**Hand-over after visit: plug-in relay for control cabinets**

The customer builds machine cabinets. He needs a small plug-in relay: a 24 V DC coil that throws four separate changeover contacts, between a controller's outputs and mains loads. We expect 1,000,000 a year. It is a cheap article, thrown away when worn, so cost matters greatly.

**Socket (fixed)**
- Fourteen blades, 0.5 thick, 2.0 to 2.6 wide, 5.6 to 6.4 mm long, in columns 4.4 apart.
- Rows in order: coil, common, normally open, normally closed; 6.35, 6.3 and 4.1 apart. The coil pair uses the outer columns.
- The seat takes a body of 28 x 21 mm. The socket's clip presses on a flat strip, 3 mm wide, along the top's coil end, 35 mm above the seat.
- Plugging in or pulling out takes up to 70 N.

**Limits**
- Nothing higher than 40 mm above the seat; at most 40 g.

**Duty**
- Each contact: 6 A at 230 V AC or 24 V DC, all four at once, 100,000 times; smallest load 24 V, 10 mA.
- 10 million operations without load.
- Coil: at most 40 mA. It must pull in at 19.2 V when hot, and let go at 2 V, because the outputs leak.
- -25 to +55 °C in the cabinet.

**Safety**
- IEC 61810-1; plastics of flame class V-0; finger-safe (IP20) in the socket.
- Test voltages: 1,000 V between poles, 3,000 V from contacts to coil.

**For the fitter**
- From the front he must see whether the coil has voltage and, separately, whether the contacts have moved.
- He wants to look at the contacts without opening anything.
- He must be able to work the contacts by hand without power, with under 10 N, and leave them on. A brushing sleeve must not do it.
- Swapping a relay needs no tools.

The designer's answer:

## What the socket leaves me

Heights below count from the blade tips. With 6.0 mm blades the seat is at 6, the clip's strip at 41 and the ceiling at 46. I size the contacts' path for 7 A, to have something over the 6 A asked.

Blades 2.2 wide leave 4.4 - 2.2 = 2.2 mm of air between poles. The widest permitted, 2.6, would leave 1.8.

The row order causes the main difficulty. The moving contact works between the normally open (NO) and normally closed (NC) rows, but its common blade lies behind the NO row, under the coil.

## Getting past the NO posts

| Choice | Option | Outcome |
|---|---|---|
| Current to the moving contacts | Spring leaf straight from the common blade | The NO post stands in its way. Posts that reach 1.4 toward their neighbours leave 4.4 - 2.8 = 1.6 between them, and a barrier fills most of that. No lane for a 2.2 leaf |
| | **Leaf hung from above, fed by a flexible lead** | Eight more solder joints, but a clear path |
| Coil | Upright over the commons | From 17.6 (commons at 14, plus 3.6 of insulation) to the roof at 39.4 is 21.8. Iron, flanges and lamp take about 12.7, so some 9 mm is left to wind, and the armature moves the wrong way |
| | **Lying, axis at 23.5** | 11.2 mm to wind, and the armature swings toward and away from the contact rows |

The armature therefore rocks on the yoke's upper front edge. It carries a plastic carrier with four leaves hanging down between the posts.

## Gap and contact force

The swing is 2.4°. At the tips, 19.9 mm below the hinge, that is 0.83 mm. The fixed tips' faces are 2.0 apart and the moving contact is 1.5 thick, so the gap is 0.5. The remaining 0.33 is follow: about 0.14 on NC and 0.2 on NO, set by bending the posts.

The leaf is 2.2 x 0.3 beryllium copper, free over 13.3 mm. Its rate is 3 x 138,000 x 0.00495 / 13.3³ = 0.87 N/mm, so 0.2 mm gives 0.17 N. The stress is 0.174 x 13.3 / 0.033 = 70 MPa, against the 200 or so that this alloy stands over 100 million bends. At 6 A a leaf loses about 0.04 W; phosphor bronze, with a third of the conductivity, would lose three times that.

Silver-nickel tips suit both 6 A and 10 mA. The leads are fine-stranded AWG20 in silicone, soft enough not to load the armature.

## Enough pull when hot

The return spring (0.45 wire, 13 coils, stretched 3.2 mm) pulls 5.3 N at 1.65 mm above the hinge: 8.8 N mm. At rest this presses four NC contacts with 8.8 / (4 x 19.9) = 0.11 N each. Closed, spring and leaves together ask for about 23 N mm.

The coil has 6,270 turns of 0.07 wire, 910 ohms: 26 mA and 0.63 W. I estimate 104 °C in the worst case, so 1,210 ohms. At 19.2 V that gives 19.2 / 1,210 x 6,270 = 99 ampere-turns.

The pole is 9.5 wide and 7 high, 60 mm². Across its 0.47 mm gap, 99 ampere-turns pull at most 1.7 N, or 17 N mm at the 10 mm lever. Against 8.8, half is left for leakage, iron and friction. I estimate pull-in at about 89 ampere-turns, and only if yoke, core and armature are annealed.

The yoke is 1.8 sheet. Beside the window for the spring lug it keeps 2 x 3.8 x 1.8 = 13.7 mm², against the core's 15.9. The open gap passes at most 0.26 T x 60 mm², so this section sees 1.1 T before leakage, which annealed iron still carries. Thicker sheet would spend the 40 g limit on little extra pull.

A pip 0.05 high on the pole keeps a residual gap, so the armature lets go.

## Keeping mains from coil and neighbour

- Fins 1.1 thick rise 3.1 above the contact posts; the carrier's fins part the leaves above them.
- The inner commons are cut down to 13.0, which keeps them 3.6 from the winding.
- The iron floats. The carrier's lip, hood and apron stand between it and the leaves.

## Hand test, flag and lamp

A stem under the button slides down and wedges the armature shut. A rigid finger would either stop short or jam with the tolerances, so it acts through a steel reed that yields once the armature has closed.

A key on the stem allows a quarter turn only at the bottom of the 2.0 mm stroke. The button then rises 0.4 into a notch and stays. The button's spring gives 2.2 N at the start and 4.9 N at the bottom; with the reed I expect about 7 N.

A raised guard is there to keep sleeves off. The button stands only 0.4 above it, so it takes a fingernail. Whether that suits the fitter is still to be asked of the customer; if not, the pocket must be widened for a fingertip. Locked, its lever stands 2.5 mm out past the body's front.

The flag is a lever driven by the carrier. It turns 0.55 mm of travel into 2.4 mm at the window. An LED across the coil shows voltage. Alone it would stay dark with plus and minus swapped, though the coil works either way. The lamp board therefore needs a second LED, connected the other way round across the first; at 1.6 x 0.8 each, both fit under the 3.6 x 4.2 window.

## Pieces and how they are made

At a million a year, moulds and progressive dies pay for themselves.

| Pieces | Material | Process and what it asks |
|---|---|---|
| Cover | clear PC V0, so the outer poles' contacts show | moulded; 0.5° draft, slides for the snap windows |
| Shield | clear PC V0, so the inner poles' NC contacts show | moulded; cheek and ledge 1.0 thick, so that they fill |
| Base, carrier, clamp bar, bobbin, insulator, pillar | PBT-GF30 V0, for heat and stiffness | moulded; cored sections, slots along the pull |
| Faceplate, flag | PA6 V0 | moulded, 0.6 walls |
| Button, stem | PA6-GF30 V0 | moulded |
| Fourteen terminals | brass C260, tinned | stamped, with shoulders and a half-sheared lug |
| Coil tags | brass C260, tinned | bent from square wire |
| Leaves | beryllium copper | stamped, inner bend radius 1.0 |
| Button reed | stainless 301 | stamped, inner bend radius 1.5 |
| Yoke, armature | steel DC01, zinc plated | stamped, annealed; yoke's hinge edge ground |
| Core | steel C10C, nickel plated | cold headed, annealed |
| Contact tips | AgNi | formed as rivets, faces rounded at the edge |
| Springs | stainless 304 | coiled |
| Winding | enamelled copper, 0.07 | wound on the bobbin |
| Lamp board | FR4 | printed circuit, heat staked to the pillar |

Bought: an M2 x 4 screw, the lamp board's components, and lead wire.

## Order of assembly

1. Rivet the tips to posts and leaves. Press the terminals into the base and stake them; solder the leads to the commons while they lie open; stake the shield in.
2. Press the tags into the bobbin and wind it. Stake the pillar to the yoke. Rivet the core through bobbin, insulator and yoke, with pole and hinge edge on one flat anvil, so that they share a plane.
3. Stake the carrier to the armature, lay on the leaves, weld the clamp bar over them and stake on the reed. Seat the armature on the yoke, hook on the return spring and fit the lamp board.
4. Lower the magnet with the leaves between the posts. Screw it down from below.
5. Solder leads and tags. Bend the posts to set the gaps, the inner ones through the shield's door. Fit the flag.
6. Complete the cover with faceplate, stem, spring and button; snap it on; test.

## Check against the brief

| Target | Verdict |
|---|---|
| Socket blades | Met: 0.5 x 2.2, 6.0 long, on the given grid |
| Body 28 x 21 | Met at the seat: 27.8 over the rear channel, 20.7. At the top, the locked button's lever stands 2.5 past the front; the socket's drawing must show room for it |
| Clip strip at 35; height 40 | Met: 35.0, with 3.4 mm of flat; 37.2 over the button |
| 40 g | Met by estimate, 34 g |
| 70 N at the plug | To be tested. Each of two barbs takes 35 N; the cover's strip under its window sees about 38 MPa |
| 6 A on four poles, 100,000 times; 10 mA | To be tested |
| 10 million operations | To be tested; hinge edge and lead joints decide |
| Coil 40 mA | Met: 26 at 20 °C, 32 when cold at -25 °C, plus about 2 for the lamp |
| Pull-in at 19.2 V hot | To be tested: 99 ampere-turns against about 89 |
| Release at 2 V | To be tested: about 2.5 V expected at -25 °C |
| -25 to +55 °C | To be tested, with all four poles loaded; the clear shield must stand the posts' heat |
| 1,000 and 3,000 V; IEC 61810-1 | To be tested; the standard's clearances and creepage distances have also to be worked out |
| V-0 plastics | Not shown yet: the grades' listings must give V-0 at the walls drawn: mostly 1.0 in clear PC, but 0.5 round the flag's bearing; 0.8 in PBT-GF30 and 0.6 in PA6 |
| IP20 in the socket | To be tested; the cover is not sealed |
| Two indications | Flag met, with 2.4 mm of movement at its window. Lamp open until its circuit is drawn; one of the two LEDs should then light whichever way round the coil's plus and minus are |
| Contacts visible | Missed for the inner two poles' NO tips: fins hide them from the sides, and from the front these tips, 2.0 wide, stand behind leaves 2.2 wide. A sight past the leaves has still to be worked out; the model has none. The outer two poles show through the cover's sides. The inner NC tips end 0.5 below the NC posts' tops and 1.3 behind their fronts, so a look slanting down by more than 21° reaches them. Through the door of an opaque shield that look would end at 38°, so the shield is clear, like the cover |
| Hand test under 10 N, locking, safe from sleeves | Locking to be tested: in the notch the reed has only about 0.2 mm to spare for tolerances; force to be tested, about 7 N; sleeves to be tested, as the guard is open at the front and at the lever's tip; if one works the button, the guard must rise |
| Swap without tools | Met: open the clip, pull by the cover |
| Low cost | Not costed; soldered leads and post setting are the dear steps |

Weak spots: the pull-in margin is about a tenth and depends on the anneal. A coil 10% high in resistance would all but use it up (99 / 1.1 = 90), so the winding needs a closer limit. The armature's neck has only 10.6 mm² of iron and sees 1.5 T before leakage; if pull-in falls short, it must be thickened. NC force is low at 0.11 N; more takes a stronger return spring, and so more pull. The coil's switch-off kick, perhaps 340 V, falls on a lamp resistor rated 400 V; a supply 10% high makes it 374, so it must still be measured at -25 °C. The controller's output sees the kick too: unless the customer confirms that it clamps it, the board needs a suppressor. The lamp board's circuit, with its second LED, isn't drawn in the model.

design.py (build123d, millimetres) builds the pieces and their assembly, and ends with product, the parts list, where each made piece names the folder of its shop programs. Its other words: bodies: what moves as one, the first standing still; joins: how the copies of a body hold; joints: a tree, each at 0 in the pose drawn; after: joints that move first; holds_by: the pair that keeps a setting, or hand, or load; stops: copies that meet at the end of a range; couples: gears, screws, belts and cables; followers: pushed along until they touch; springs: their two ends; order: each copy with the way it comes from, and how far; show: about six seconds of the product at work; stands: false if it is held, hung or bolted down; mounted: what a wall, door or bench holds; flexes: a piece that bends as the hinge; bends: pressed aside as the other moves; in_place: wound, tied or threaded where it sits; yearly: how many are made in a year; spec: the ratings, loads, sizes and flows of such a product; turn: leaves its place by turning; tools: tool points with their payload; harnesses: wires and cables with their ends, holds and runs, cut to length. Part 1 of 2:

FILE: design.py
from math import cos, pi, radians, sin, tan

from build123d import *

# The yoke stands at the rear (-x), the contacts at the front (+x). Corners of outlines are (u, v) or (u, v, radius).
DRAFT, WALL, PLAY, RUNNING, TIGHT = 0.5, 0.8, 0.1, 0.2, 0.08

# Plug: relay 14 blade, with this relay's blade width of 2.2
PIN_W, PIN_T, PIN_PITCH, EYE_D, EYE_Z = 2.2, 0.5, 4.4, 1.0, 1.8
COIL_X = -7.2
COMMON_X = COIL_X + 6.35
NO_X = COMMON_X + 6.3
NC_X = NO_X + 4.1
COLUMNS, BARRIERS = (-1.5, -0.5, 0.5, 1.5), (-PIN_PITCH, 0, PIN_PITCH)
INNER_REACH, OUTER_REACH, SHOULDER, STAKE_H = 1.4, 2.0, 0.25, 0.4
POST_TOP, COMMON_TOP, COIL_TOP = 15.1, 14.0, 13.3
INNER_COMMON_TOP = 13.0  # sunk between its ribs, away from the winding

# Housing
LENGTH, WIDTH, BODY_L, BODY_W, CORNER = 27.7, 20.7, 27.1, 20.3, 1.0
COVER_T, ROOT_T = 1.0, 1.05  # the thinnest wall that polycarbonate fills, and the root of one that tapers
RIM_Z, SKIRT_TOP, TOP, GUARD_TOP = 6.0, 11.5, 41.0, 42.8
CHANNEL_W, CHANNEL_TOP = 6.3, 27.0  # wide enough for full walls round the rivet
BASE_L, BASE_W, BASE_Z, DECK = 25.6, 18.6, 6.4, 10.8
BARB, BARB_L, BARB_H, BARB_Z, OVERTRAVEL = 0.5, 4.2, 1.5, 7.9, 0.15
SNAP_WINDOW = (-BARB_L / 2 - PLAY, BARB_L / 2 + PLAY, BARB_Z - OVERTRAVEL, BARB_Z + BARB_H + PLAY)
RIB_T, RIB_H, FIN_T, FIN_TOP = 0.9, 3.8, 1.1, 18.2
PLATE_L, PLATE_W, PLATE_T, PLATE_PLAY = 25.1, 18.3, 0.6, 0.15
DOWEL_D, DOWEL_L, DOWELS = 1.2, 1.3, [(-1.6, -7.9), (2.2, 7.9)]
ROOF = TOP - PLATE_T - COVER_T
LED_AT, LED_WINDOW, FLAG_AT, FLAG_WINDOW = (-7.8, 6.2), (3.6, 4.2), (10.3, 5.8), (3.0, 4.6)

# Magnet
YOKE_X, YOKE_T, YOKE_W, YOKE_R, YOKE_TOP, WAIST_W = -12.1, 1.8, 15.4, 0.9, 33.5, 13.0
BEND_X, BEND_Z = YOKE_X + YOKE_T + YOKE_R, YOKE_TOP - YOKE_T - YOKE_R
BEND_AXIS, BEND_K = Axis((BEND_X, 0, BEND_Z), (0, 1, 0)), 0.38
BEND_L = pi / 2 * (YOKE_R + BEND_K * YOKE_T)
TONGUE_W, FOOT_W, FOOT_Z, ARCH_TOP, LUG_W, LUG_TOP, LEAN = 6.0, 2.0, 9.9, 15.0, 1.8, 36.7, 8
TONGUE_Z, TONGUE_END = DECK + YOKE_T + YOKE_R, COIL_X + TONGUE_W / 2
PILOT_X, PILOT_Y, PILOT_W = -7.8, 2.3, 1.8  # two pilots on the deck stand in notches of the tongue
SCREW_D, SCREW_L, SCREW_HEAD, SCREW_H = 2.0, 4.0, 4.0, 1.6  # ISO 7045 M2 x 4
SCREW_Z = DECK + YOKE_T - PLAY - SCREW_L
POLE_X, AXIS_Z = 5.4, 23.5  # the core is riveted with its pip and the yoke's edge on one flat anvil, in this plane
NECK_W, EAR_L, HINGE_PLAY = 10.6, 0.7, 0.2
CORE_D, HEAD_D, HEAD_H, RESIDUAL, RESIDUAL_D = 4.5, 9.5, 1.0, 0.05, 1.0
HEAD_FLATS = 7.0  # held level by the anvil, they keep the wide pole 3 from the leaves
TAIL_D, RIVET_D, RIVET_H = 3.5, 4.1, 0.3
LINER_T, PIP_H, WING_X, WING_Z, WING_TOP = 0.8, 0.2, -7.1, 13.2, 32.4
BOBBIN_X = YOKE_X + YOKE_T + LINER_T + PIP_H
BOBBIN_L = POLE_X - HEAD_H - BOBBIN_X
TUBE_D, FLANGE_W, REAR_FLANGE_D, REAR_FLANGE_T = 6.4, 15.8, 14.6, 1.6
COIL_D = 13.9
GROOVE_W, GROOVE_T = 1.0, 0.7
TAG_T, TAG_HOLE, TAG_R, TAG_ROOT, TAG_SEAT, TAG_Y, TAG_L = 0.5, 0.65, 0.9, 2.5, 5.0, 7.2, 2.0
TAG_X, TAG_Z = BOBBIN_X + REAR_FLANGE_T / 2, COIL_TOP + TAG_T / 2

# Moving assembly: local sizes count from the hinge, the yoke's upper front edge
SWING = 2.4  # 0.42 at the pole; at the tips 0.14 of follow, 0.5 of gap and 0.2 of follow, set by bending the posts
ARM_T, ARM_W, ARM_L, ARM_TOP = 1.0, 14.4, 13.2, 1.2
HORN_W, HORN_R, HORN_Z, HORN_EYE, HORN_END = 1.6, 0.5, 0.8, -3.2, -4.8  # the spring's horn is bent back, away from the leaves
STUD_D, STUDS = 1.5, [(-4.5, -4.6), (4.5, -4.6)]
CARRIER_W, CARRIER_TOP, SEAT_X, APRON_Z = 17.4, 2.1, 2.3, -15.0
HOOD_X, WELD_X, FIN_X, DIRECTOR = -0.6, 3.1, 3.3, 0.3
KNUCKLE_X, KNUCKLE_D, NEAR_KNUCKLE, FAR_KNUCKLE = 1.3, 1.3, -11.2, -13.2
BAR_X, BAR_TOP, CLAMP_Z, BAR_Z = 4.0, -2.8, -6.6, -8.2
PEG_D, PEG_H, PEG_ROWS = 0.8, 0.6, (-4.7, -0.7)  # two pegs keep each leaf from turning
REED_X, REED_T, REED_W, REED_R, REED_STUD, REED_STUD_Z = 3.8, 0.25, 2.4, 1.5, 1.2, -4.2
NOSE, NOSE_W, RAMP, RUN_OUT, RUN_OUT_L = Vector(5.6, 0, -13.0), 1.6, 50, 20, 1.4
BLADE_W, BLADE_T, BLADE_TOP, BLADE_END, FORK_W, FORK_Z = 2.2, 0.3, 4.1, 1.5, 1.0, 2.7
CRANK_Z, CRANK, CRANK_R = -15.2, 25.0, 1.0
PRELOAD = 2.6  # degrees that the leaf's lower bend stands further when free: 0.11 N on the closed contact
TIP_Z, TIP_D, TIP_R, TIP_SHANK, FIXED_H, MOVING_H = 13.6, 2.0, 0.45, 1.1, 0.8, 0.6
BLADE_X = NC_X - PIN_T / 2 - FIXED_H - MOVING_H - BLADE_T / 2
HINGE = Pos(POLE_X, 0, YOKE_TOP)
OPEN = HINGE * Rot(0, -SWING, 0)
SPRING_D, SPRING_WIRE = 3.0, 0.45
SPRING_END, _, SPRING_Z = (OPEN * Pos(HORN_EYE - (EYE_D - SPRING_WIRE) / 2, 0, HORN_Z + HORN_R + ARM_T / 2)).position
SPRING_X = YOKE_X + (SPRING_Z - BEND_Z) * tan(radians(LEAN)) - SPRING_WIRE
SPRING_L = SPRING_END - SPRING_X

# Shield, flag, button and lamp
SHIELD_X, SHIELD_T, SHIELD_TOP, SHIELD_Y = 11.2, 1.2, 24.0, 8.95
DOOR_W, DOOR_TOP = 7.7, 17.2  # the setting tool reaches the inner posts through it
TANG_W, TANGS = 3.0, [(SHIELD_X, -5.9), (SHIELD_X, 5.9)]
CHEEK_X, CHEEK_H, LEDGE_X, LEDGE_Y = 4.7, 4.2, 8.9, -6.0
FLAG_X, FLAG_Y, FLAG_Z, FLAG_T, FLAG_SWING = 11.1, 8.0, 23.5, 0.6, 9.0
FLAG_PIN, BEARING_D, BEARING_L, VANE_R, VANE_W, VANE_L = 1.1, 1.25, 2.0, 15.6, 2.5, 4.7
BUTTON_X, BUTTON_Y, HUB_R, LEVER_L, LEVER_H, BOSS_D, BOSS_H = 11.2, -3.2, 1.5, 5.2, 1.7, 2.4, 0.5
STEM_D, STEM_FLATS, FINGER_Z, STROKE, LOCK = 2.0, 1.4, 22.1, 2.0, 1.6
KEY_Z, KEY_W, KEY_R, WELL_Z, WELL_D, BUTTON_WIRE = 34.8, 1.2, 2.2, 35.6, 3.1, 0.35
SLEEVE_Z = 32.3  # long enough for the key's track
POCKET_R = HUB_R + RUNNING
GUARD_X, GUARD_Y, GUARD_R = BUTTON_X - POCKET_R - ROOT_T, BUTTON_Y + POCKET_R + ROOT_T, 1.8
PILLAR_X, PILLAR_Y, PILLAR_L, TENON_L, BOARD_Z, BOARD_T = -1.5, 3.7, 7.0, 3.0, 37.4, 0.8
BOARD_PEG, BOARD_PEGS = 1.2, [(-1.7, PILLAR_Y), (-6.2, PILLAR_Y)]
BOARD, PADS = (-9.0, -0.2, 2.0, 8.6), [(-4.2, 5.0), (-4.2, 7.1)]


def level(z):
    return Plane.XY.offset(z)


def across(x):
    return Plane.YZ.offset(x)


def side(y):
    """The x-z plane at y; it extrudes toward -y."""
    return Plane.XZ.offset(-y)


def mirrored(half):
    return half + [(-u, *rest) for u, *rest in reversed(half)]


def outline(plane, corners):
    with BuildSketch(plane) as sketch:
        Polygon(*[c[:2] for c in corners], align=None)
        for u, v, r in (c for c in corners if len(c) == 3 and c[2]):
            fillet(sketch.vertices().sort_by_distance((u, v, 0))[0], r)
    return sketch.sketch


def rect(plane, u0, u1, v0, v1, r=0):
    return outline(plane, [(u0, v0, r), (u1, v0, r), (u1, v1, r), (u0, v1, r)])


def centred(plane, w, h, r=0, at=(0, 0)):
    return rect(plane, at[0] - w / 2, at[0] + w / 2, at[1] - h / 2, at[1] + h / 2, r)


def discs(plane, d, *centres):
    with BuildSketch(plane) as sketch:
        with Locations(*centres or [(0, 0)]):
            Circle(d / 2)
    return sketch.sketch


def plate_corners(gap):
    x, y, gx, gy = PLATE_L / 2 + gap, PLATE_W / 2 + gap, GUARD_X - PLATE_PLAY + gap, GUARD_Y + PLATE_PLAY - gap
    return [(-x, -y, 0.6), (gx, -y), (gx, gy, GUARD_R), (x, gy), (x, y, 0.6), (-x, y, 0.6)]


def make_cover():
    inside, flank = BODY_L / 2 - COVER_T, BODY_W / 2 - COVER_T
    with BuildPart() as cover:
        extrude(centred(level(RIM_Z), LENGTH, WIDTH, 0.6), SKIRT_TOP - RIM_Z, taper=DRAFT)
        extrude(centred(level(SKIRT_TOP), BODY_L, BODY_W, CORNER), GUARD_TOP - SKIRT_TOP, taper=DRAFT)
        # The top, with the button's guard left standing, and the faceplate's recess
        around = [(-LENGTH, -WIDTH), (GUARD_X, -WIDTH), (GUARD_X, GUARD_Y, GUARD_R), (LENGTH, GUARD_Y), (LENGTH, WIDTH), (-LENGTH, WIDTH)]
        extrude(outline(level(TOP), around), GUARD_TOP - TOP, mode=Mode.SUBTRACT)
        fillet([e for e in cover.edges().filter_by_position(Axis.Z, TOP - 0.01, TOP + 0.01) if e.center().X < GUARD_X - PLAY or e.center().Y > 0], 0.3)
        extrude(outline(level(TOP), plate_corners(PLATE_PLAY)), -PLATE_T, mode=Mode.SUBTRACT)
        # Raised channel that clears the core's rivet; the room; the base's seat
        extrude(centred(level(RIM_Z), 2, CHANNEL_W, at=(1 - PLAY - LENGTH / 2, 0)), CHANNEL_TOP - RIM_Z, taper=DRAFT)
        extrude(centred(level(RIM_Z), 2, CHANNEL_W - 2 * WALL, at=(1 + COVER_T - LENGTH / 2, 0)), CHANNEL_TOP - RIM_Z - WALL, taper=DRAFT, mode=Mode.SUBTRACT)
        extrude(centred(level(DECK), 2 * inside, 2 * flank, 0.3), ROOF - DECK, taper=DRAFT, mode=Mode.SUBTRACT)
        extrude(centred(level(RIM_Z), BASE_L + PLAY, BASE_W + PLAY, 0.3), DECK - RIM_Z, taper=DRAFT, mode=Mode.SUBTRACT)
        extrude(rect(across(0), *SNAP_WINDOW), LENGTH, both=True, mode=Mode.SUBTRACT)  # slides form the snaps from outside
        # A shallow land on each side leads the insulator's wings in; two bosses take the faceplate's dowels
        land = [(flank - PLAY, DECK), (flank, DECK), (flank, ROOF), (flank - PLAY - (ROOF - DECK) * tan(radians(DRAFT)), ROOF)]
        for s in (-1, 1):
            extrude(outline(across(-11.2), [(s * y, z) for y, z in land]), 2.5)
        extrude(discs(level(ROOF), DOWEL_D + RUNNING + 2 * ROOT_T, *DOWELS), -DOWEL_L, taper=DRAFT)
        extrude(discs(level(TOP - PLATE_T), DOWEL_D + RUNNING, *DOWELS), -DOWEL_L - PLAY, mode=Mode.SUBTRACT)
        # The button's sleeve, and its pocket, which is open to a fingernail at the lever's tip
        extrude(rect(level(ROOF), GUARD_X, inside, -flank, GUARD_Y), PLATE_T - STROKE)
        r = WELL_D / 2 + ROOT_T
        sleeve = [(inside, BUTTON_Y - r), (inside, BUTTON_Y + r), (BUTTON_X - r, BUTTON_Y + r, 2.5), (BUTTON_X - r, BUTTON_Y - r, 2.5)]
        extrude(outline(level(ROOF), sleeve), SLEEVE_Z - ROOF, taper=DRAFT)
        back, tip = BUTTON_X - POCKET_R, BUTTON_Y - LEVER_L - 0.4
        pocket = [(back, tip), (LENGTH, tip), (LENGTH, GUARD_Y - ROOT_T), (back, GUARD_Y - ROOT_T, GUARD_R - ROOT_T)]
        extrude(outline(level(TOP - STROKE), pocket), 4, taper=-DRAFT, mode=Mode.SUBTRACT)
        extrude(rect(level(TOP - PLATE_T), back + PLAY, BUTTON_X + 0.6, -WIDTH, BUTTON_Y), 4, mode=Mode.SUBTRACT)
        # The spring's well, the stem's bore, and a rib that backs the stem
        extrude(discs(level(WELL_Z), WELL_D, (BUTTON_X, BUTTON_Y)), TOP - WELL_Z, mode=Mode.SUBTRACT)
        extrude(rect(level(SLEEVE_Z), BUTTON_X + (STEM_D + RUNNING) / 2, inside, BUTTON_Y - 0.5, BUTTON_Y + 0.5), FINGER_Z - STROKE - SLEEVE_Z)
        extrude(discs(level(SLEEVE_Z), STEM_D + RUNNING, (BUTTON_X, BUTTON_Y)), WELL_Z - SLEEVE_Z, mode=Mode.SUBTRACT)
        # Bayonet for the stem's key: its upright way, the quarter turn at full stroke, and the square notch that locks it
        w = (KEY_W + RUNNING) / 2
        for x0, x1, y0, y1, down in ((-w, w, 0, 3, 0), (-3, 0, 0, 3, STROKE - PLAY), (-3, 0, -w, w, LOCK)):
            extrude(Pos(BUTTON_X, BUTTON_Y) * rect(level(SLEEVE_Z), x0, x1, y0, y1), KEY_Z - down - SLEEVE_Z, mode=Mode.SUBTRACT)
    return cover.part


def make_faceplate():
    with BuildPart() as plate:
        extrude(outline(level(0), plate_corners(0)), PLATE_T)
        extrude(discs(level(0), DOWEL_D, *DOWELS), -DOWEL_L)
        extrude(centred(level(0), *LED_WINDOW, 0.4, LED_AT), PLATE_T, mode=Mode.SUBTRACT)
        extrude(centred(level(PLATE_T), *FLAG_WINDOW, 0.8, FLAG_AT), -PLATE_T, taper=45, mode=Mode.SUBTRACT)  # it narrows to what the vane fills
    return plate.part


def terminal_place(x, column):
    return Pos(x, column * PIN_PITCH, 0) * Rot(0, 0, 180 * (column < 0))


def make_base():
    height = DECK - BASE_Z
    with BuildPart() as base:
        extrude(centred(level(BASE_Z), BASE_L, BASE_W, 0.3), height, taper=DRAFT)
        for s in (-1, 1):  # ramps that the cover snaps over
            x = BASE_L / 2
            extrude(outline(side(0), [(s * (x - PLAY), BARB_Z), (s * (x + BARB), BARB_Z), (s * (x + BARB), BARB_Z + 0.2), (s * (x - PLAY), BARB_Z + BARB_H)]), BARB_L / 2, both=True)
        for x0, x1 in ((COIL_X + 2.4, COMMON_X + 0.2), (COMMON_X, NO_X), (NO_X, NC_X)):  # cored out between the rows
            extrude(centred(level(BASE_Z), x1 - x0 - 2.7, BASE_W - 3, 0.4, ((x0 + x1) / 2, 0)), height - 1.5, taper=1, mode=Mode.SUBTRACT)
        # Ribs between the poles, and a wall between the inner commons and the coil's leads
        for y in BARRIERS:
            extrude(rect(level(DECK), BOBBIN_X + BOBBIN_L + PLAY, NC_X + 1, y - FIN_T / 2, y + FIN_T / 2), FIN_TOP - DECK, taper=DRAFT)
            extrude(rect(level(DECK), COMMON_X - 1.3, COMMON_X + 2.4, y - RIB_T / 2, y + RIB_T / 2), RIB_H, taper=DRAFT)
            for x in (COMMON_X, NO_X, NC_X):  # creepage ribs underneath
                extrude(centred(level(BASE_Z), 2.2, RIB_T, at=(x, y)), RIM_Z - BASE_Z)
        extrude(centred(level(DECK), RIB_T, 2 * PIN_PITCH + RIB_T, at=(COMMON_X - 1.3, 0)), RIB_H, taper=DRAFT)
        for x in (COIL_X, COMMON_X, NO_X, NC_X):
            for column in COLUMNS[::3] if x == COIL_X else COLUMNS:
                reach = OUTER_REACH if abs(column) > 1 else INNER_REACH
                edge = SHOULDER + TIGHT / 2
                slot = rect(level(BASE_Z), -PIN_T / 2, PIN_T / 2, edge - INNER_REACH, reach - edge)
                extrude(terminal_place(x, column) * slot, height, mode=Mode.SUBTRACT)
        # Seats of the screw and the shield
        extrude(discs(level(BASE_Z), SCREW_HEAD + 0.6, (COIL_X, 0)), SCREW_Z - BASE_Z, taper=1, mode=Mode.SUBTRACT)
        extrude(discs(level(BASE_Z), SCREW_D + 0.2, (COIL_X, 0)), height, mode=Mode.SUBTRACT)
        for at in TANGS:
            extrude(centred(level(BASE_Z), RIB_T, TANG_W - TIGHT, at=at), height, mode=Mode.SUBTRACT)
        for s in (-1, 1):  # notches for the yoke's feet, and pilots for its tongue
            y = s * (YOKE_W - FOOT_W) / 2
            extrude(rect(level(FOOT_Z), -BASE_L, YOKE_X + YOKE_T, y - FOOT_W / 2 - PLAY, y + FOOT_W / 2 + PLAY), height, mode=Mode.SUBTRACT)
            extrude(rect(level(DECK), PILOT_X, PILOT_X + PILOT_W, s * PILOT_Y, s * (PILOT_Y + PILOT_W)), YOKE_T, taper=1)
    return base.part


def terminal_corners(reach, top):
    """Plug blade, shank that is pressed into the base, and head whose shoulders stop on the deck."""
    def edge(r):
        return [(PIN_W / 2 - 0.4, 0), (PIN_W / 2, 0.4), (PIN_W / 2, BASE_Z), (r - SHOULDER, BASE_Z + 0.6), (r - SHOULDER, DECK), (r, DECK), (r, top, 0.4)]
    return edge(reach) + [(-u, *rest) for u, *rest in reversed(edge(INNER_REACH))]


def terminal_holes(top):
    """The blade's eye, and a hole for the contact rivet or the wire, each as (d, y, z)."""
    upper = (TIP_SHANK, 0, TIP_Z) if top == POST_TOP else (EYE_D, 0, top - 1.2)
    return [(EYE_D, 0, EYE_Z), upper]


def terminal(reach, top, staked=True):
    with BuildPart() as part:
        extrude(outline(across(0), terminal_corners(reach, top)), PIN_T / 2, both=True)
        for d, y, z in terminal_holes(top):
            extrude(discs(across(0), d, (y, z)), PIN_T, both=True, mode=Mode.SUBTRACT)
        if staked:  # a lug, half sheared under the base, takes the force of plugging in
            for s, mode in ((1, Mode.ADD), (-1, Mode.SUBTRACT)):
                extrude(rect(across(s * PIN_T / 2), -0.5, 0.5, BASE_Z - STAKE_H, BASE_Z), PIN_T / 2, mode=mode)
    return part.part


def make_inner_contact_terminal():
    return terminal(INNER_REACH, POST_TOP)


def make_outer_contact_terminal():
    return terminal(OUTER_REACH, POST_TOP)


def make_inner_common_terminal():
    return terminal(INNER_REACH, INNER_COMMON_TOP)


def make_outer_common_terminal():
    return terminal(OUTER_REACH, COMMON_TOP)


def make_coil_terminal():
    return terminal(OUTER_REACH, COIL_TOP)


def contact_rivet(grip, head_h, tail_d, tail_h):
    """Along z, about the middle of the strip that it grips."""
    g, r = grip / 2, TIP_SHANK / 2
    section = [(0, g + head_h), (TIP_D / 2, g + head_h, TIP_R), (TIP_D / 2, g), (r, g), (r, -g),
               (tail_d / 2, -g), (tail_d / 2, -g - tail_h, min(TIP_R, tail_h - 0.1)), (0, -g - tail_h)]
    with BuildPart() as rivet:
        revolve(outline(side(0), section), Axis.Z)
    return rivet.part


def make_fixed_contact():
    return contact_rivet(PIN_T, FIXED_H, 1.7, 0.4)


def make_moving_contact():
    return contact_rivet(BLADE_T, MOVING_H, TIP_D, MOVING_H)


# Half outlines of the yoke: leg, relief and spring lug as (y, z); tongue, arm and its slit as (y, x)
RELIEF_Y, RELIEF_Z = LUG_W / 2 + YOKE_T, BEND_Z - 0.9  # the reliefs reach past the bend
WINDOW_X = BEND_X + LUG_TOP + YOKE_T - BEND_Z - BEND_L
YOKE_TONGUE = [(TONGUE_W / 2, PILOT_X + PILOT_W), (PILOT_Y, PILOT_X + PILOT_W), (PILOT_Y, PILOT_X), (TONGUE_W / 2, PILOT_X)]
YOKE_LEG = [(TONGUE_W / 2, TONGUE_Z), (TONGUE_W / 2, ARCH_TOP, 1.3), (YOKE_W / 2 - FOOT_W, ARCH_TOP, 1.3),
            (YOKE_W / 2 - FOOT_W, FOOT_Z, 0.3), (YOKE_W / 2, FOOT_Z, 0.3)]
YOKE_RELIEF = [(RELIEF_Y, RELIEF_Z, 0.85), (LUG_W / 2, RELIEF_Z, 0.85)]
YOKE_LUG = [(LUG_W / 2, BEND_Z), (LUG_W / 2, SPRING_Z - 0.7), (LUG_W / 2 - 0.35, SPRING_Z, 0.4), (LUG_W / 2, SPRING_Z + 0.7), (LUG_W / 2, LUG_TOP, 0.6)]
YOKE_ARM = [(YOKE_W / 2, WING_X, 0.4), (WAIST_W / 2, WING_X, 0.7), (WAIST_W / 2, 2.6, 0.9), (ARM_W / 2, 3.3, 0.9),
            (ARM_W / 2, POLE_X + EAR_L), ((NECK_W + HINGE_PLAY) / 2, POLE_X + EAR_L), ((NECK_W + HINGE_PLAY) / 2, POLE_X)]
YOKE_SLIT = [(YOKE_T / 2, POLE_X), (YOKE_T / 2, WINDOW_X), (RELIEF_Y, WINDOW_X, 1.7)]  # each half of the arm is bent by itself


def make_yoke():
    x, z = YOKE_X + YOKE_T, YOKE_TOP - YOKE_T
    with BuildPart() as yoke:
        leg = YOKE_LEG + [(YOKE_W / 2, BEND_Z), (RELIEF_Y, BEND_Z)] + YOKE_RELIEF + YOKE_LUG[:1]
        extrude(outline(across(YOKE_X), mirrored(leg)), YOKE_T)
        arm = [(RELIEF_Y, BEND_X), (YOKE_W / 2, BEND_X)] + YOKE_ARM + YOKE_SLIT
        for s in (-1, 1):
            revolve(rect(level(BEND_Z), YOKE_X, x, s * RELIEF_Y, s * YOKE_W / 2), BEND_AXIS, 90)
            extrude(outline(level(z), [(v, s * u, *r) for u, v, *r in arm]), YOKE_T)
        # The lug leans forward, so that the spring's hook clears the cover
        root = BEND_L * LEAN / 90
        lug = outline(across(YOKE_X), mirrored(YOKE_LUG[:1] + [(u, v - root, *r) for u, v, *r in YOKE_LUG[1:]]))
        revolve(rect(level(BEND_Z), YOKE_X, x, -LUG_W / 2, LUG_W / 2), BEND_AXIS, LEAN)
        extrude(lug.rotate(BEND_AXIS, LEAN), YOKE_T)
        # The tongue is bent forward onto the deck and screwed down
        revolve(rect(level(TONGUE_Z), YOKE_X, x, -TONGUE_W / 2, TONGUE_W / 2), Axis((BEND_X, 0, TONGUE_Z), (0, -1, 0)), 90)
        tongue = mirrored([(TONGUE_W / 2, TONGUE_END), *YOKE_TONGUE, (TONGUE_W / 2, BEND_X)])
        extrude(outline(level(DECK), [(v, u) for u, v in tongue]), YOKE_T)
        extrude(discs(level(DECK), SCREW_D, (COIL_X, 0)), YOKE_T, mode=Mode.SUBTRACT)
        extrude(discs(across(YOKE_X), TAIL_D, (0, AXIS_Z)), YOKE_T, mode=Mode.SUBTRACT)
        extrude(centred(level(z), TENON_L, YOKE_T, 0.5, (PILLAR_X, PILLAR_Y)), YOKE_T, mode=Mode.SUBTRACT)
    return yoke.part


CORE_L = POLE_X - YOKE_X
CORE_BODY = [(TAIL_D / 2, YOKE_T), (CORE_D / 2, YOKE_T), (CORE_D / 2, CORE_L - HEAD_H), (HEAD_D / 2, CORE_L - HEAD_H),
             (HEAD_D / 2, CORE_L - RESIDUAL), (RESIDUAL_D / 2, CORE_L - RESIDUAL), (RESIDUAL_D / 2, CORE_L), (0, CORE_L)]


def make_core():
    # A pip on the pole keeps a residual gap, so that the armature lets go
    rivet = [(0, 0), (0.8, -RIVET_H), (RIVET_D / 2, -RIVET_H, 0.3), (RIVET_D / 2, 0), (TAIL_D / 2, 0)]
    with BuildPart() as core:
        revolve(outline(side(0), rivet + CORE_BODY), Axis.Z)
        extrude(centred(level(0), HEAD_FLATS, 2 * HEAD_D), CORE_L, both=True, mode=Mode.INTERSECT)
    return core.part


def make_bobbin():
    r, foot, tag = FLANGE_W / 2, DECK - AXIS_Z, TAG_Z - AXIS_Z
    with BuildPart() as bobbin:
        extrude(discs(across(0), REAR_FLANGE_D), REAR_FLANGE_T + PLAY)
        extrude(rect(across(0), -TAG_SEAT, TAG_SEAT, tag - WALL, 0), REAR_FLANGE_T + PLAY)
        extrude(outline(across(BOBBIN_L), mirrored([(r - 2, foot), (r, foot + 2), (r, r, 3.5)])), -RIB_T - PLAY)  # it stands on the deck
        extrude(rect(side(0), REAR_FLANGE_T, BOBBIN_L - RIB_T, -FLANGE_W, FLANGE_W), FLANGE_W, both=True, taper=-DRAFT, mode=Mode.SUBTRACT)
        # The tags' seats, and a groove that leads the wire's start in behind the layers
        for s in (-1, 1):
            extrude(discs(side(s * TAG_SEAT), TAG_HOLE, (TAG_X - BOBBIN_X, tag)), s * (TAG_SEAT - TAG_ROOT), mode=Mode.SUBTRACT)
        extrude(rect(side(0), REAR_FLANGE_T - GROOVE_T, REAR_FLANGE_T + PLAY, -TUBE_D / 2 - GROOVE_W, PLAY - TUBE_D / 2), r, taper=-DRAFT, mode=Mode.SUBTRACT)
        extrude(discs(across(0), TUBE_D), BOBBIN_L)
        for x, way in ((0, 1), (BOBBIN_L, -1)):
            extrude(discs(across(x), CORE_D + 3 * PLAY), way * BOBBIN_L / 2, taper=DRAFT, mode=Mode.SUBTRACT)
    return bobbin.part


def make_winding():
    with BuildPart() as winding:
        revolve(rect(side(0), TUBE_D / 2, COIL_D / 2, REAR_FLANGE_T, BOBBIN_L - RIB_T), Axis.Z)
    return winding.part


def make_coil_tag():
    """A square pin whose corners bite in the bobbin. It takes the wire's end, wrapped and dip soldered; its foot lies on the coil terminal."""
    with BuildPart() as tag:
        with BuildLine():
            FilletPolyline((0, TAG_ROOT), (0, TAG_Y), (TAG_L, TAG_Y), radius=TAG_R)
        sweep(centred(side(TAG_ROOT), TAG_T, TAG_T))
    return tag.part


def make_insulator():
    """A liner between bobbin and yoke, with a wing along each edge of the yoke's leg."""
    y, front, foot = (YOKE_W + PLAY) / 2, WING_X - YOKE_X - YOKE_T, WING_Z - AXIS_Z
    with BuildPart() as insulator:
        extrude(rect(across(0), -y - 0.4, y + 0.4, foot, BEND_Z - AXIS_Z), LINER_T)
        for s in (-1, 1):
            for reach in (front, -YOKE_T):
                extrude(rect(across(0), s * y, s * (y + RIB_T), foot, WING_TOP - AXIS_Z), reach, taper=DRAFT)
        extrude(outline(side(0), [(LINER_T, foot), (front, foot), (front, foot + 5)]), WIDTH, both=True, mode=Mode.SUBTRACT)
        extrude(discs(across(0), CORE_D + 2 * PLAY), LINER_T, mode=Mode.SUBTRACT)
        extrude(discs(across(LINER_T), 1, (-5, 0), (5, 0), (0, -5), (0, 5)), PIP_H)  # pips that crush if the bobbin is long
    return insulator.part


# The armature's half outlines: the plate (y, z), notched for the yoke's ears, and the horn (y, x)
ARM_PLATE = [(3.5, -ARM_L), (ARM_W / 2, -9.6, 0.5), (ARM_W / 2, -YOKE_T - HINGE_PLAY, 0.3), (NECK_W / 2, -YOKE_T - HINGE_PLAY), (NECK_W / 2, 0),
             (ARM_W / 2, 0, 0.3), (ARM_W / 2, ARM_TOP, 0.5), (3.6, ARM_TOP, 0.5), (3.0, 0.2, 0.5), (HORN_W / 2, 0.2, 0.3), (HORN_W / 2, HORN_Z)]
ARM_HORN = [(HORN_W / 2, -HORN_R), (HORN_W / 2, -1.2), (1.6, -2.4, 0.5), (1.6, HORN_END + 0.6, 0.5), (1.0, HORN_END)]


def make_armature():
    with BuildPart() as armature:
        extrude(outline(across(0), mirrored(ARM_PLATE)), ARM_T)
        extrude(discs(across(0), STUD_D, *STUDS), ARM_T, mode=Mode.SUBTRACT)
        revolve(rect(level(HORN_Z), 0, ARM_T, -HORN_W / 2, HORN_W / 2), Axis((-HORN_R, 0, HORN_Z), (0, -1, 0)), 90)
        extrude(outline(level(HORN_Z + HORN_R), [(v, u, *r) for u, v, *r in mirrored(ARM_HORN)]), ARM_T)
        extrude(discs(level(HORN_Z + HORN_R), EYE_D, (HORN_EYE, 0)), ARM_T, mode=Mode.SUBTRACT)
    return armature.part


PEGS = [(c * PIN_PITCH, z) for c in COLUMNS for z in PEG_ROWS]
CLAMP_X = SEAT_X + BLADE_T


def make_carrier(joined=True):
    y, edge, leg = 1.5 * PIN_PITCH + BLADE_W / 2, CARRIER_W / 2, (KNUCKLE_X - 0.5, KNUCKLE_X + 0.5)
    head_d, head_h = 2.4, 0.5
    horn_y, horn_z = HORN_W / 2 + PLAY, HORN_Z + HORN_R + ARM_T + PLAY
    with BuildPart() as carrier:
        # The leaves' seat, and an apron between them and the armature
        extrude(rect(across(ARM_T), -y, y, CLAMP_Z, CARRIER_TOP), SEAT_X - ARM_T)
        extrude(rect(across(ARM_T), -y, y, APRON_Z, CLAMP_Z), WALL)
        # A lip over the armature's top edge and a hood over its horn keep the iron from the leaves
        extrude(rect(across(HOOD_X), -y, y, ARM_TOP + PLAY, CARRIER_TOP), ARM_T - HOOD_X)
        hood = [(horn_y + WALL, ARM_TOP + PLAY), (horn_y + WALL, horn_z + WALL, WALL)]
        extrude(outline(across(HOOD_X), mirrored(hood)), SEAT_X - HOOD_X)
        extrude(rect(across(HOOD_X), -horn_y, horn_y, 0, horn_z), ARM_T - HOOD_X, mode=Mode.SUBTRACT)
        # Fins part the poles from end to end; they and two outer lands take the clamp bar
        fin = [(ARM_T, APRON_Z), (FIN_X, APRON_Z), (FIN_X, BAR_Z - PLAY), (WELD_X, BAR_Z - PLAY), (WELD_X, BLADE_TOP), (ARM_T, BLADE_TOP)]
        for c in BARRIERS:
            extrude(outline(side(c + WALL / 2), fin), WALL)
        extrude(discs(across(SEAT_X), PEG_D, *PEGS), PEG_H)
        # A cheek on each side, whose leg ends in a knuckle
        for s, knuckle in ((-1, NEAR_KNUCKLE), (1, FAR_KNUCKLE)):
            cheek = [(-1.2, CARRIER_TOP), (-1.2, -2.9), (leg[0], -4.7), (leg[0], knuckle), (leg[1], knuckle), (leg[1], CARRIER_TOP)]
            plane, depth = side(s * edge), s * (edge - ARM_W / 2 - 3 * PLAY)
            extrude(outline(plane, cheek), depth)
            extrude(discs(plane, KNUCKLE_D, (KNUCKLE_X, knuckle)), depth)
            extrude(rect(plane, ARM_T, CLAMP_X, CLAMP_Z, BAR_TOP), s * (edge - y))
        if joined:
            extrude(discs(across(0), head_d, *STUDS), -head_h)
        else:  # five energy directors melt away until the bar bears on the leaves
            for x, c in [(WELD_X, c) for c in BARRIERS] + [(CLAMP_X, s * (edge + y) / 2) for s in (-1, 1)]:
                extrude(outline(level(CLAMP_Z), [(x, c - DIRECTOR), (x + DIRECTOR, c), (x, c + DIRECTOR)]), BAR_TOP - CLAMP_Z)
        extrude(discs(across(ARM_T), STUD_D, *STUDS), -ARM_T - (0 if joined else head_h * (head_d / STUD_D) ** 2))
    return carrier.part


def make_clamp_bar(staked=True):
    y, head_d, head_h = CARRIER_W / 2, 2.0, 0.3
    with BuildPart() as bar:
        extrude(rect(across(CLAMP_X), -y, y, BAR_Z, BAR_TOP), BAR_X - CLAMP_X)
        # Behind: room for the leaves to bend, grooves for the fins and seats for the pegs
        extrude(rect(across(CLAMP_X), -y, y, BAR_Z, CLAMP_Z), RUNNING, mode=Mode.SUBTRACT)
        for c in BARRIERS:
            extrude(rect(across(CLAMP_X), c - WALL / 2 - PLAY, c + WALL / 2 + PLAY, BAR_Z, BAR_TOP), WELD_X - CLAMP_X, mode=Mode.SUBTRACT)
        extrude(discs(across(SEAT_X), PEG_D + PLAY, *PEGS), PEG_H + PLAY, mode=Mode.SUBTRACT)
        # In front: the reed's channel and stud
        extrude(centred(across(REED_X), REED_W + PLAY, LENGTH, at=(BUTTON_Y, 0)), BAR_X - REED_X, mode=Mode.SUBTRACT)
        extrude(discs(across(REED_X), REED_STUD, (BUTTON_Y, REED_STUD_Z)), REED_T + (0 if staked else head_h * (head_d / REED_STUD) ** 2))
        if staked:
            extrude(discs(across(REED_X + REED_T), head_d, (BUTTON_Y, REED_STUD_Z)), head_h)
    return bar.part


# The button's stem rides over the reed's nose; the reed gives 0.4 once the armature has closed, which takes up the tolerances
RAMP_L = (NOSE.X - REED_X - REED_T / 2) / sin(radians(RAMP))
RAMP_TOP = NOSE + Vector(-sin(radians(RAMP)), 0, cos(radians(RAMP))) * RAMP_L
REED_FLAT = [(REED_W / 2, BAR_TOP), (REED_W / 2, BAR_Z - 0.5), (NOSE_W / 2, RAMP_TOP.Z + 0.8)]


def make_button_reed():
    start, end = RAMP_TOP + (0, 0, 0.8), NOSE - Vector(sin(radians(RUN_OUT)), 0, cos(radians(RUN_OUT))) * RUN_OUT_L
    with BuildPart() as reed:
        with BuildLine():
            FilletPolyline(start, RAMP_TOP, NOSE, end, radius=REED_R + REED_T / 2)
        sweep(centred(level(start.Z), REED_T, NOSE_W, at=(start.X, 0)))
        extrude(outline(across(REED_X), mirrored(REED_FLAT)), REED_T)
        extrude(discs(across(REED_X), REED_STUD, (0, REED_STUD_Z)), REED_T, mode=Mode.SUBTRACT)
    return reed.part


# The leaf runs down along the carrier, is cranked back, and ends upright between the fixed contacts; its lead lies in a fork at the top
KNEE = Vector(SEAT_X + BLADE_T / 2, 0, CRANK_Z)
TIP = (OPEN.inverse() * Pos(BLADE_X, 0, TIP_Z)).position
CRANK_L = ((OPEN * Pos(KNEE)).position.X - BLADE_X) / sin(radians(CRANK - SWING))
ANKLE = KNEE - Vector(sin(radians(CRANK)), 0, cos(radians(CRANK))) * CRANK_L
BLADE_FORK = [(FORK_W / 2, FORK_Z, 0.4), (FORK_W / 2, BLADE_TOP)]


def make_contact_leaf():
    down = (TIP - ANKLE).normalized()
    with BuildPart() as blade:
        with BuildLine():
            FilletPolyline((KNEE.X, 0, 0), KNEE, ANKLE, TIP + down * BLADE_END, radius=CRANK_R + BLADE_T / 2)
        sweep(centred(level(0), BLADE_T, BLADE_W, at=(KNEE.X, 0)))
        extrude(outline(across(SEAT_X), mirrored(BLADE_FORK + [(BLADE_W / 2, BLADE_TOP), (BLADE_W / 2, 0)])), BLADE_T)
        extrude(discs(across(SEAT_X), PEG_D, *[(0, z) for z in PEG_ROWS]), BLADE_T, mode=Mode.SUBTRACT)
        extrude(discs(Plane(TIP, z_dir=down.cross(Vector(0, 1, 0))), TIP_SHANK), BLADE_T, both=True, mode=Mode.SUBTRACT)
    return blade.part


NEAR_AT, FAR_AT = ((OPEN * Pos(KNUCKLE_X, 0, z)).position for z in (NEAR_KNUCKLE, FAR_KNUCKLE))
NOTCH = (POLE_X + KNUCKLE_X - 0.95, NEAR_AT.X + 0.95, NEAR_AT.Z - 1.05)


def finger_way():
    # The slot in the shield that guides the button's stem to the reed
    with BuildPart() as way:
        extrude(centred(level(DOOR_TOP + 1.5), 4, STEM_D + RUNNING, at=(SHIELD_X, BUTTON_Y)), 10, taper=-DRAFT)
    return way.part


def make_shield(staked=True):
    """A wall on two legs in front of the contacts, with a cheek round the carrier's leg and a bearing for the flag."""
    x0, x1, end = SHIELD_X - SHIELD_T / 2, SHIELD_X + SHIELD_T / 2, FLAG_Y - PLAY / 2
    with BuildPart() as shield:
        extrude(rect(level(SHIELD_TOP), x0, x1, -SHIELD_Y, end), DECK - SHIELD_TOP, taper=DRAFT)
        extrude(centred(level(DECK), 4, DOOR_W, at=(SHIELD_X, 0)), DOOR_TOP - DECK, taper=DRAFT, mode=Mode.SUBTRACT)
        for at in TANGS:  # pressed in, and heat staked under the base
            tang, head = centred(level(DECK), RIB_T, TANG_W, at=at), centred(level(BASE_Z), RIB_T + 0.7, TANG_W + 0.7, 0.4, at)
            extrude(tang, BASE_Z - DECK - (0 if staked else STAKE_H * head.area / tang.area))
            if staked:
                extrude(head, -STAKE_H)
        add(finger_way(), mode=Mode.SUBTRACT)
        extrude(rect(level(SHIELD_TOP), CHEEK_X, x1, -SHIELD_Y, COVER_T - SHIELD_Y), -CHEEK_H, taper=DRAFT)  # clear polycarbonate, like the cover
        extrude(rect(level(SHIELD_TOP), LEDGE_X, x1, -SHIELD_Y, LEDGE_Y), -COVER_T, taper=DRAFT)
        extrude(rect(side(-SHIELD_Y), *NOTCH, SHIELD_TOP + 2, 0.85), -COVER_T - PLAY, mode=Mode.SUBTRACT)
        extrude(centred(side(end), 2.3, 2.6, 1, (FLAG_X, FLAG_Z)), BEARING_L + WALL)
        extrude(discs(side(end), BEARING_D, (FLAG_X, FLAG_Z)), BEARING_L, mode=Mode.SUBTRACT)
    return shield.part


def make_flag():
    # A lever about its pin. The fork's slender jaw springs (0.6 N a mm), so it needs little play on the knuckle; the vane swings 2.4
    kx, kz, jaw = FAR_AT.X - FLAG_X, FAR_AT.Z - FLAG_Z, (KNUCKLE_D + PLAY / 2) / 2
    off, vane = Rot(0, -FLAG_SWING, 0), (FLAG_AT[0] - FLAG_X, VANE_R - FLAG_T / 2)
    x, _, z = (off * Pos(vane[0], 0, vane[1])).position
    lever = [(kx - jaw - FLAG_T, kz + 0.4), (kx - jaw - FLAG_T, kz - 4.6, 1), (kx + jaw + 1, kz - 4.6, 1), (1, 0, 2), (-0.3, 7.9, 2), (x + 0.9, z),
             (x - 0.1, z), (-1.3, 7.7, 2), (-1, 0.4, 1), (kx + jaw, kz + 0.4),
             (kx + jaw, kz - 3.9, 0.6), (kx - jaw, kz - 3.9, 0.6), (kx - jaw, kz + 0.4)]
    with BuildPart() as flag:
        extrude(outline(side(FLAG_T), lever), FLAG_T)
        extrude(discs(side(0), FLAG_PIN), BEARING_L)
        extrude(off * centred(side(FLAG_T), VANE_W, FLAG_T, at=vane), VANE_L, taper=DRAFT)
    return flag.part


def stem_end():
    return discs(level(0), STEM_D) & centred(level(0), STEM_FLATS, 2 * STEM_D)


def make_test_button():
    """Pushed, it closes the armature. It turns only when pushed home, and a quarter turn on its spring seats the key in the lock notch."""
    lever = [(HUB_R, -LEVER_L, 0.3), (HUB_R, HUB_R, HUB_R - PLAY), (-HUB_R, HUB_R, HUB_R - PLAY), (-HUB_R, -LEVER_L / 2, 1), (-0.4, -LEVER_L, 0.3)]
    with BuildPart() as button:
        extrude(outline(level(0), lever), LEVER_H)
        extrude(rect(level(LEVER_H), 0, 1, 0.2 - LEVER_L, -HUB_R, 0.3), BOSS_H, taper=10)  # the grip
        extrude(stem_end(), LEVER_H, mode=Mode.SUBTRACT)
    return button.part


def make_button_stem(staked=True):
    # It comes from inside the cover, and its end is heat staked into the button's dimpled boss
    top = LEVER_H + BOSS_H
    with BuildPart() as boss:
        revolve(outline(side(0), [(0, LEVER_H), (BOSS_D / 2, LEVER_H), (BOSS_D / 2, top, 0.25), (0.7, top), (0.5, top - 0.2), (0, top - 0.2)]), Axis.Z)
    with BuildPart() as stem:
        revolve(outline(side(0), [(0, 0), (0, FINGER_Z - TOP), (STEM_D / 2, FINGER_Z - TOP, 0.3), (STEM_D / 2, 0)]), Axis.Z)
        extrude(rect(level(KEY_Z - TOP), -KEY_W / 2, KEY_W / 2, 0, KEY_R), -1.5)
        extrude(stem_end(), LEVER_H + (0 if staked else boss.part.volume / stem_end().area))
        if staked:
            add(boss.part)
    return stem.part


def tube(d, wall, length):
    with BuildPart() as part:
        revolve(rect(side(0), d / 2 - wall, d / 2, 0, length), Axis.Z)
    return part.part


def make_return_spring():
    return tube(SPRING_D, SPRING_WIRE, SPRING_L)


def make_button_spring():
    return tube(WELL_D - RUNNING, BUTTON_WIRE, TOP - WELL_Z)


def make_screw():
    with BuildPart() as screw:
        revolve(outline(side(0), [(0, -SCREW_L), (SCREW_D / 2, -SCREW_L), (SCREW_D / 2, 0), (SCREW_HEAD / 2, 0), (SCREW_HEAD / 2, SCREW_H, 0.9), (0, SCREW_H)]), Axis.Z)
        for size in ((2.0, 0.5), (0.5, 2.0)):
            extrude(centred(level(SCREW_H), *size), -1, mode=Mode.SUBTRACT)
    return screw.part


def make_pillar(staked=True):
    # Carries the lamp board on two pegs and stands in the yoke by an oblong tenon; all three are heat staked
    top, front = BOARD_Z - YOKE_TOP, PILLAR_X + TENON_L / 2
    tenon = [centred(level(0), TENON_L + more, YOKE_T + more, 0.5, (PILLAR_X, PILLAR_Y)) for more in (0, WALL)]
    pegs = [discs(level(top), BOARD_PEG + more, *BOARD_PEGS) for more in (0, WALL)]
    with BuildPart() as pillar:
        extrude(rect(side(PILLAR_Y), front - PILLAR_L, front + 0.4, 0, top), YOKE_T / 2, both=True)
        for (shank, head), way, grip in ((tenon, -1, YOKE_T), (pegs, 1, BOARD_T)):
            extrude(shank, way * (grip + (0 if staked else STAKE_H * head.area / shank.area)))
            if staked:
                extrude(Pos(0, 0, way * grip) * head, way * STAKE_H)
    return pillar.part


def make_lamp_board():
    with BuildPart() as board:
        extrude(rect(level(0), *BOARD), BOARD_T)
        extrude(discs(level(0), BOARD_PEG, *BOARD_PEGS), BOARD_T, mode=Mode.SUBTRACT)
    return board.part

if __name__ == "__main__":
    inner_post, outer_post = make_inner_contact_terminal(), make_outer_contact_terminal()
    inner_common, outer_common = make_inner_common_terminal(), make_outer_common_terminal()
    coil_terminal, fixed, moving, blade = make_coil_terminal(), make_fixed_contact(), make_moving_contact(), make_contact_leaf()
    tag, forward, back = make_coil_tag(), Rot(0, 90, 0), Rot(0, -90, 0)
    assembly = Compound(children=[
        make_base(),  # Base-1
        *[terminal_place(x, c) * outer_post for x in (NC_X, NO_X) for c in COLUMNS[::3]],  # Outer contact terminal
        *[terminal_place(x, c) * inner_post for x in (NC_X, NO_X) for c in COLUMNS[1:3]],  # Inner contact terminal
        *[terminal_place(COMMON_X, c) * outer_common for c in COLUMNS[::3]],  # Outer common terminal
        *[terminal_place(COMMON_X, c) * inner_common for c in COLUMNS[1:3]],  # Inner common terminal
        *[terminal_place(COIL_X, c) * coil_terminal for c in COLUMNS[::3]],  # Coil terminal
        *[Pos(x, c * PIN_PITCH, TIP_Z) * way * fixed for x, way in ((NC_X, back), (NO_X, forward)) for c in COLUMNS],  # Fixed contact
        make_shield(),  # Shield-1
        make_yoke(),  # Yoke-1
        Pos(COIL_X, 0, SCREW_Z) * Rot(180, 0, 0) * make_screw(),  # Screw-1
        Pos(YOKE_X + YOKE_T, 0, AXIS_Z) * make_insulator(),  # Insulator-1
        Pos(BOBBIN_X, 0, AXIS_Z) * make_bobbin(),  # Bobbin-1
        Pos(BOBBIN_X, 0, AXIS_Z) * forward * make_winding(),  # Winding-1
        *[Pos(TAG_X, 0, TAG_Z) * Rot(turn, 0, 0) * tag for turn in (180, 0)],  # Coil tag
        Pos(YOKE_X, 0, AXIS_Z) * forward * make_core(),  # Core-1
        OPEN * make_armature(),  # Armature-1
        OPEN * make_carrier(),  # Carrier-1
        OPEN * make_clamp_bar(),  # Clamp bar-1
        OPEN * Pos(0, BUTTON_Y, 0) * make_button_reed(),  # Button reed-1
        *[OPEN * Pos(0, c * PIN_PITCH, 0) * blade for c in COLUMNS],  # Contact leaf
        *[Pos(BLADE_X, c * PIN_PITCH, TIP_Z) * forward * moving for c in COLUMNS],  # Moving contact
        Pos(SPRING_X, 0, SPRING_Z) * forward * Rot(0, 0, 90) * make_return_spring(),  # Return spring-1
        Pos(FLAG_X, FLAG_Y, FLAG_Z) * make_flag(),  # Flag-1
        Pos(0, 0, YOKE_TOP) * make_pillar(),  # Pillar-1
        Pos(0, 0, BOARD_Z) * make_lamp_board(),  # Lamp board-1
        make_cover(),  # Cover-1
        Pos(0, 0, TOP - PLATE_T) * make_faceplate(),  # Faceplate-1
        Pos(BUTTON_X, BUTTON_Y, WELL_Z) * make_button_spring(),  # Button spring-1
        Pos(BUTTON_X, BUTTON_Y, TOP) * make_button_stem(),  # Button stem-1
        Pos(BUTTON_X, BUTTON_Y, TOP) * make_test_button(),  # Test button-1
    ])

POLES = (1, 2, 3, 4)
POSTS = [f"{kind} contact terminal-{n + row}" for row in (0, 2) for kind, n in (("Outer", 1), ("Inner", 1), ("Inner", 2), ("Outer", 2))]
COMMONS = [name.replace("contact", "common") for name in POSTS[:4]]
COIL_TERMINALS, TAGS = ["Coil terminal-1", "Coil terminal-2"], ["Coil tag-1", "Coil tag-2"]
FIXED = [f"Fixed contact-{n}" for n in range(1, 9)]  # 1 to 4 are normally closed, 5 to 8 normally open
LEAVES, MOVING = [f"Contact leaf-{n}" for n in POLES], [f"Moving contact-{n}" for n in POLES]
UP, DOWN, FRONT, REAR, FAR, NEAR = [0, 0, 1], [0, 0, -1], [1, 0, 0], [-1, 0, 0], [0, 1, 0], [0, -1, 0]


def put(copies, way, travel):
    return {"put": copies, "from": way, "travel": travel}


def soldered(copy, at, out, **more):
    return {"on": copy, "by": "solder", "at": list(at), "out": out, **more}


def wire(name, after, net, start, way, end, size, amps):
    """way: the free length, then the points that the fitter leads it through."""
    return {"name": name, "after": after, "ends": {"a": start, "b": end}, "runs": [["a", *way, "b"]], "wires": [[net, "a.1", "b.1", size, amps]]}


def pole_lead(n):
    """Soldered to its common while the base is still open; once the magnet is on, led up beside the coil and over the yoke to its leaf."""
    column, leaf, common = COLUMNS[n - 1], LEAVES[n - 1], COMMONS[n - 1]
    s, y = (1 if column > 0 else -1), column * PIN_PITCH
    if abs(column) > 1:
        z, out, end = FORK_Z + FORK_W / 2, REAR, soldered(common, (COMMON_X + PIN_T / 2, s * 7.6, COMMON_TOP - 0.5), [0.2, 0, 1])
        way = [27, [3, s * 7.2, 36.2], [0.4, s * 7.8, 32], [0.4, s * 7.9, 22]]
    else:
        z, out, end = BLADE_TOP - FORK_W / 2, [-1, s * 0.3, 0], soldered(common, (COMMON_X + PIN_T / 2, y, INNER_COMMON_TOP - 0.5), [0, s * 0.4, 1])
        way = [33, [1.7, s * 5.2, 36.4], [-1.5, s * 7.6, 33.5], [-2.4, s * 7.9, 29.5], [-1.9, s * 7.9, 21.5], [-1.2, s * 5.2, 17.2]]
    start = soldered(leaf, (OPEN * Pos(SEAT_X, y, z)).position, out, after="Screw-1")
    # Fine-stranded silicone wire of this size carries 12 A alone and 9.8 A among four, and is soft enough for the armature
    return wire(f"Pole {n} lead", common, f"COM{n}", start, way, end, "AWG20 silicone grey", 7)


def coil_end(n, s, at, out, way):  # the winding's own enamelled wire, wrapped on its tag by the winder
    start = {"on": "Winding-1", "by": "lead", "at": at, "out": out}
    end = soldered(TAGS[n - 1], (TAG_X, s * (TAG_SEAT + WALL), TAG_Z + TAG_T / 2), UP)
    return wire(f"Coil end A{n}", "Winding-1", f"A{n}", start, way, end, "0.0038 mm2 orange", 0.0264)


def lamp_lead(n, s, way):  # laid on the magnet before it goes onto the base
    start = {"board": "Lamp board-1", "ref": f"J{n}", "out": DOWN}
    at, out = (COIL_X + PIN_T / 2, 8.1 if s > 0 else -5.8, COIL_TOP - 0.3), [0.6, 0, 1] if s > 0 else [0.5, 1, 0.4]
    return wire(f"Lamp lead A{n}", "Lamp board-1", f"A{n}", start, way, soldered(COIL_TERMINALS[n - 1], at, out, after="Screw-1"), "AWG32 grey", 0.003)


def made(folder, material, finish, **more):
    return {"folder": folder, "material": material, "finish": finish, **more}


product = {
    "name": "Plug-in relay, four changeover poles, 24 V DC coil",
    "yearly": 1000000,
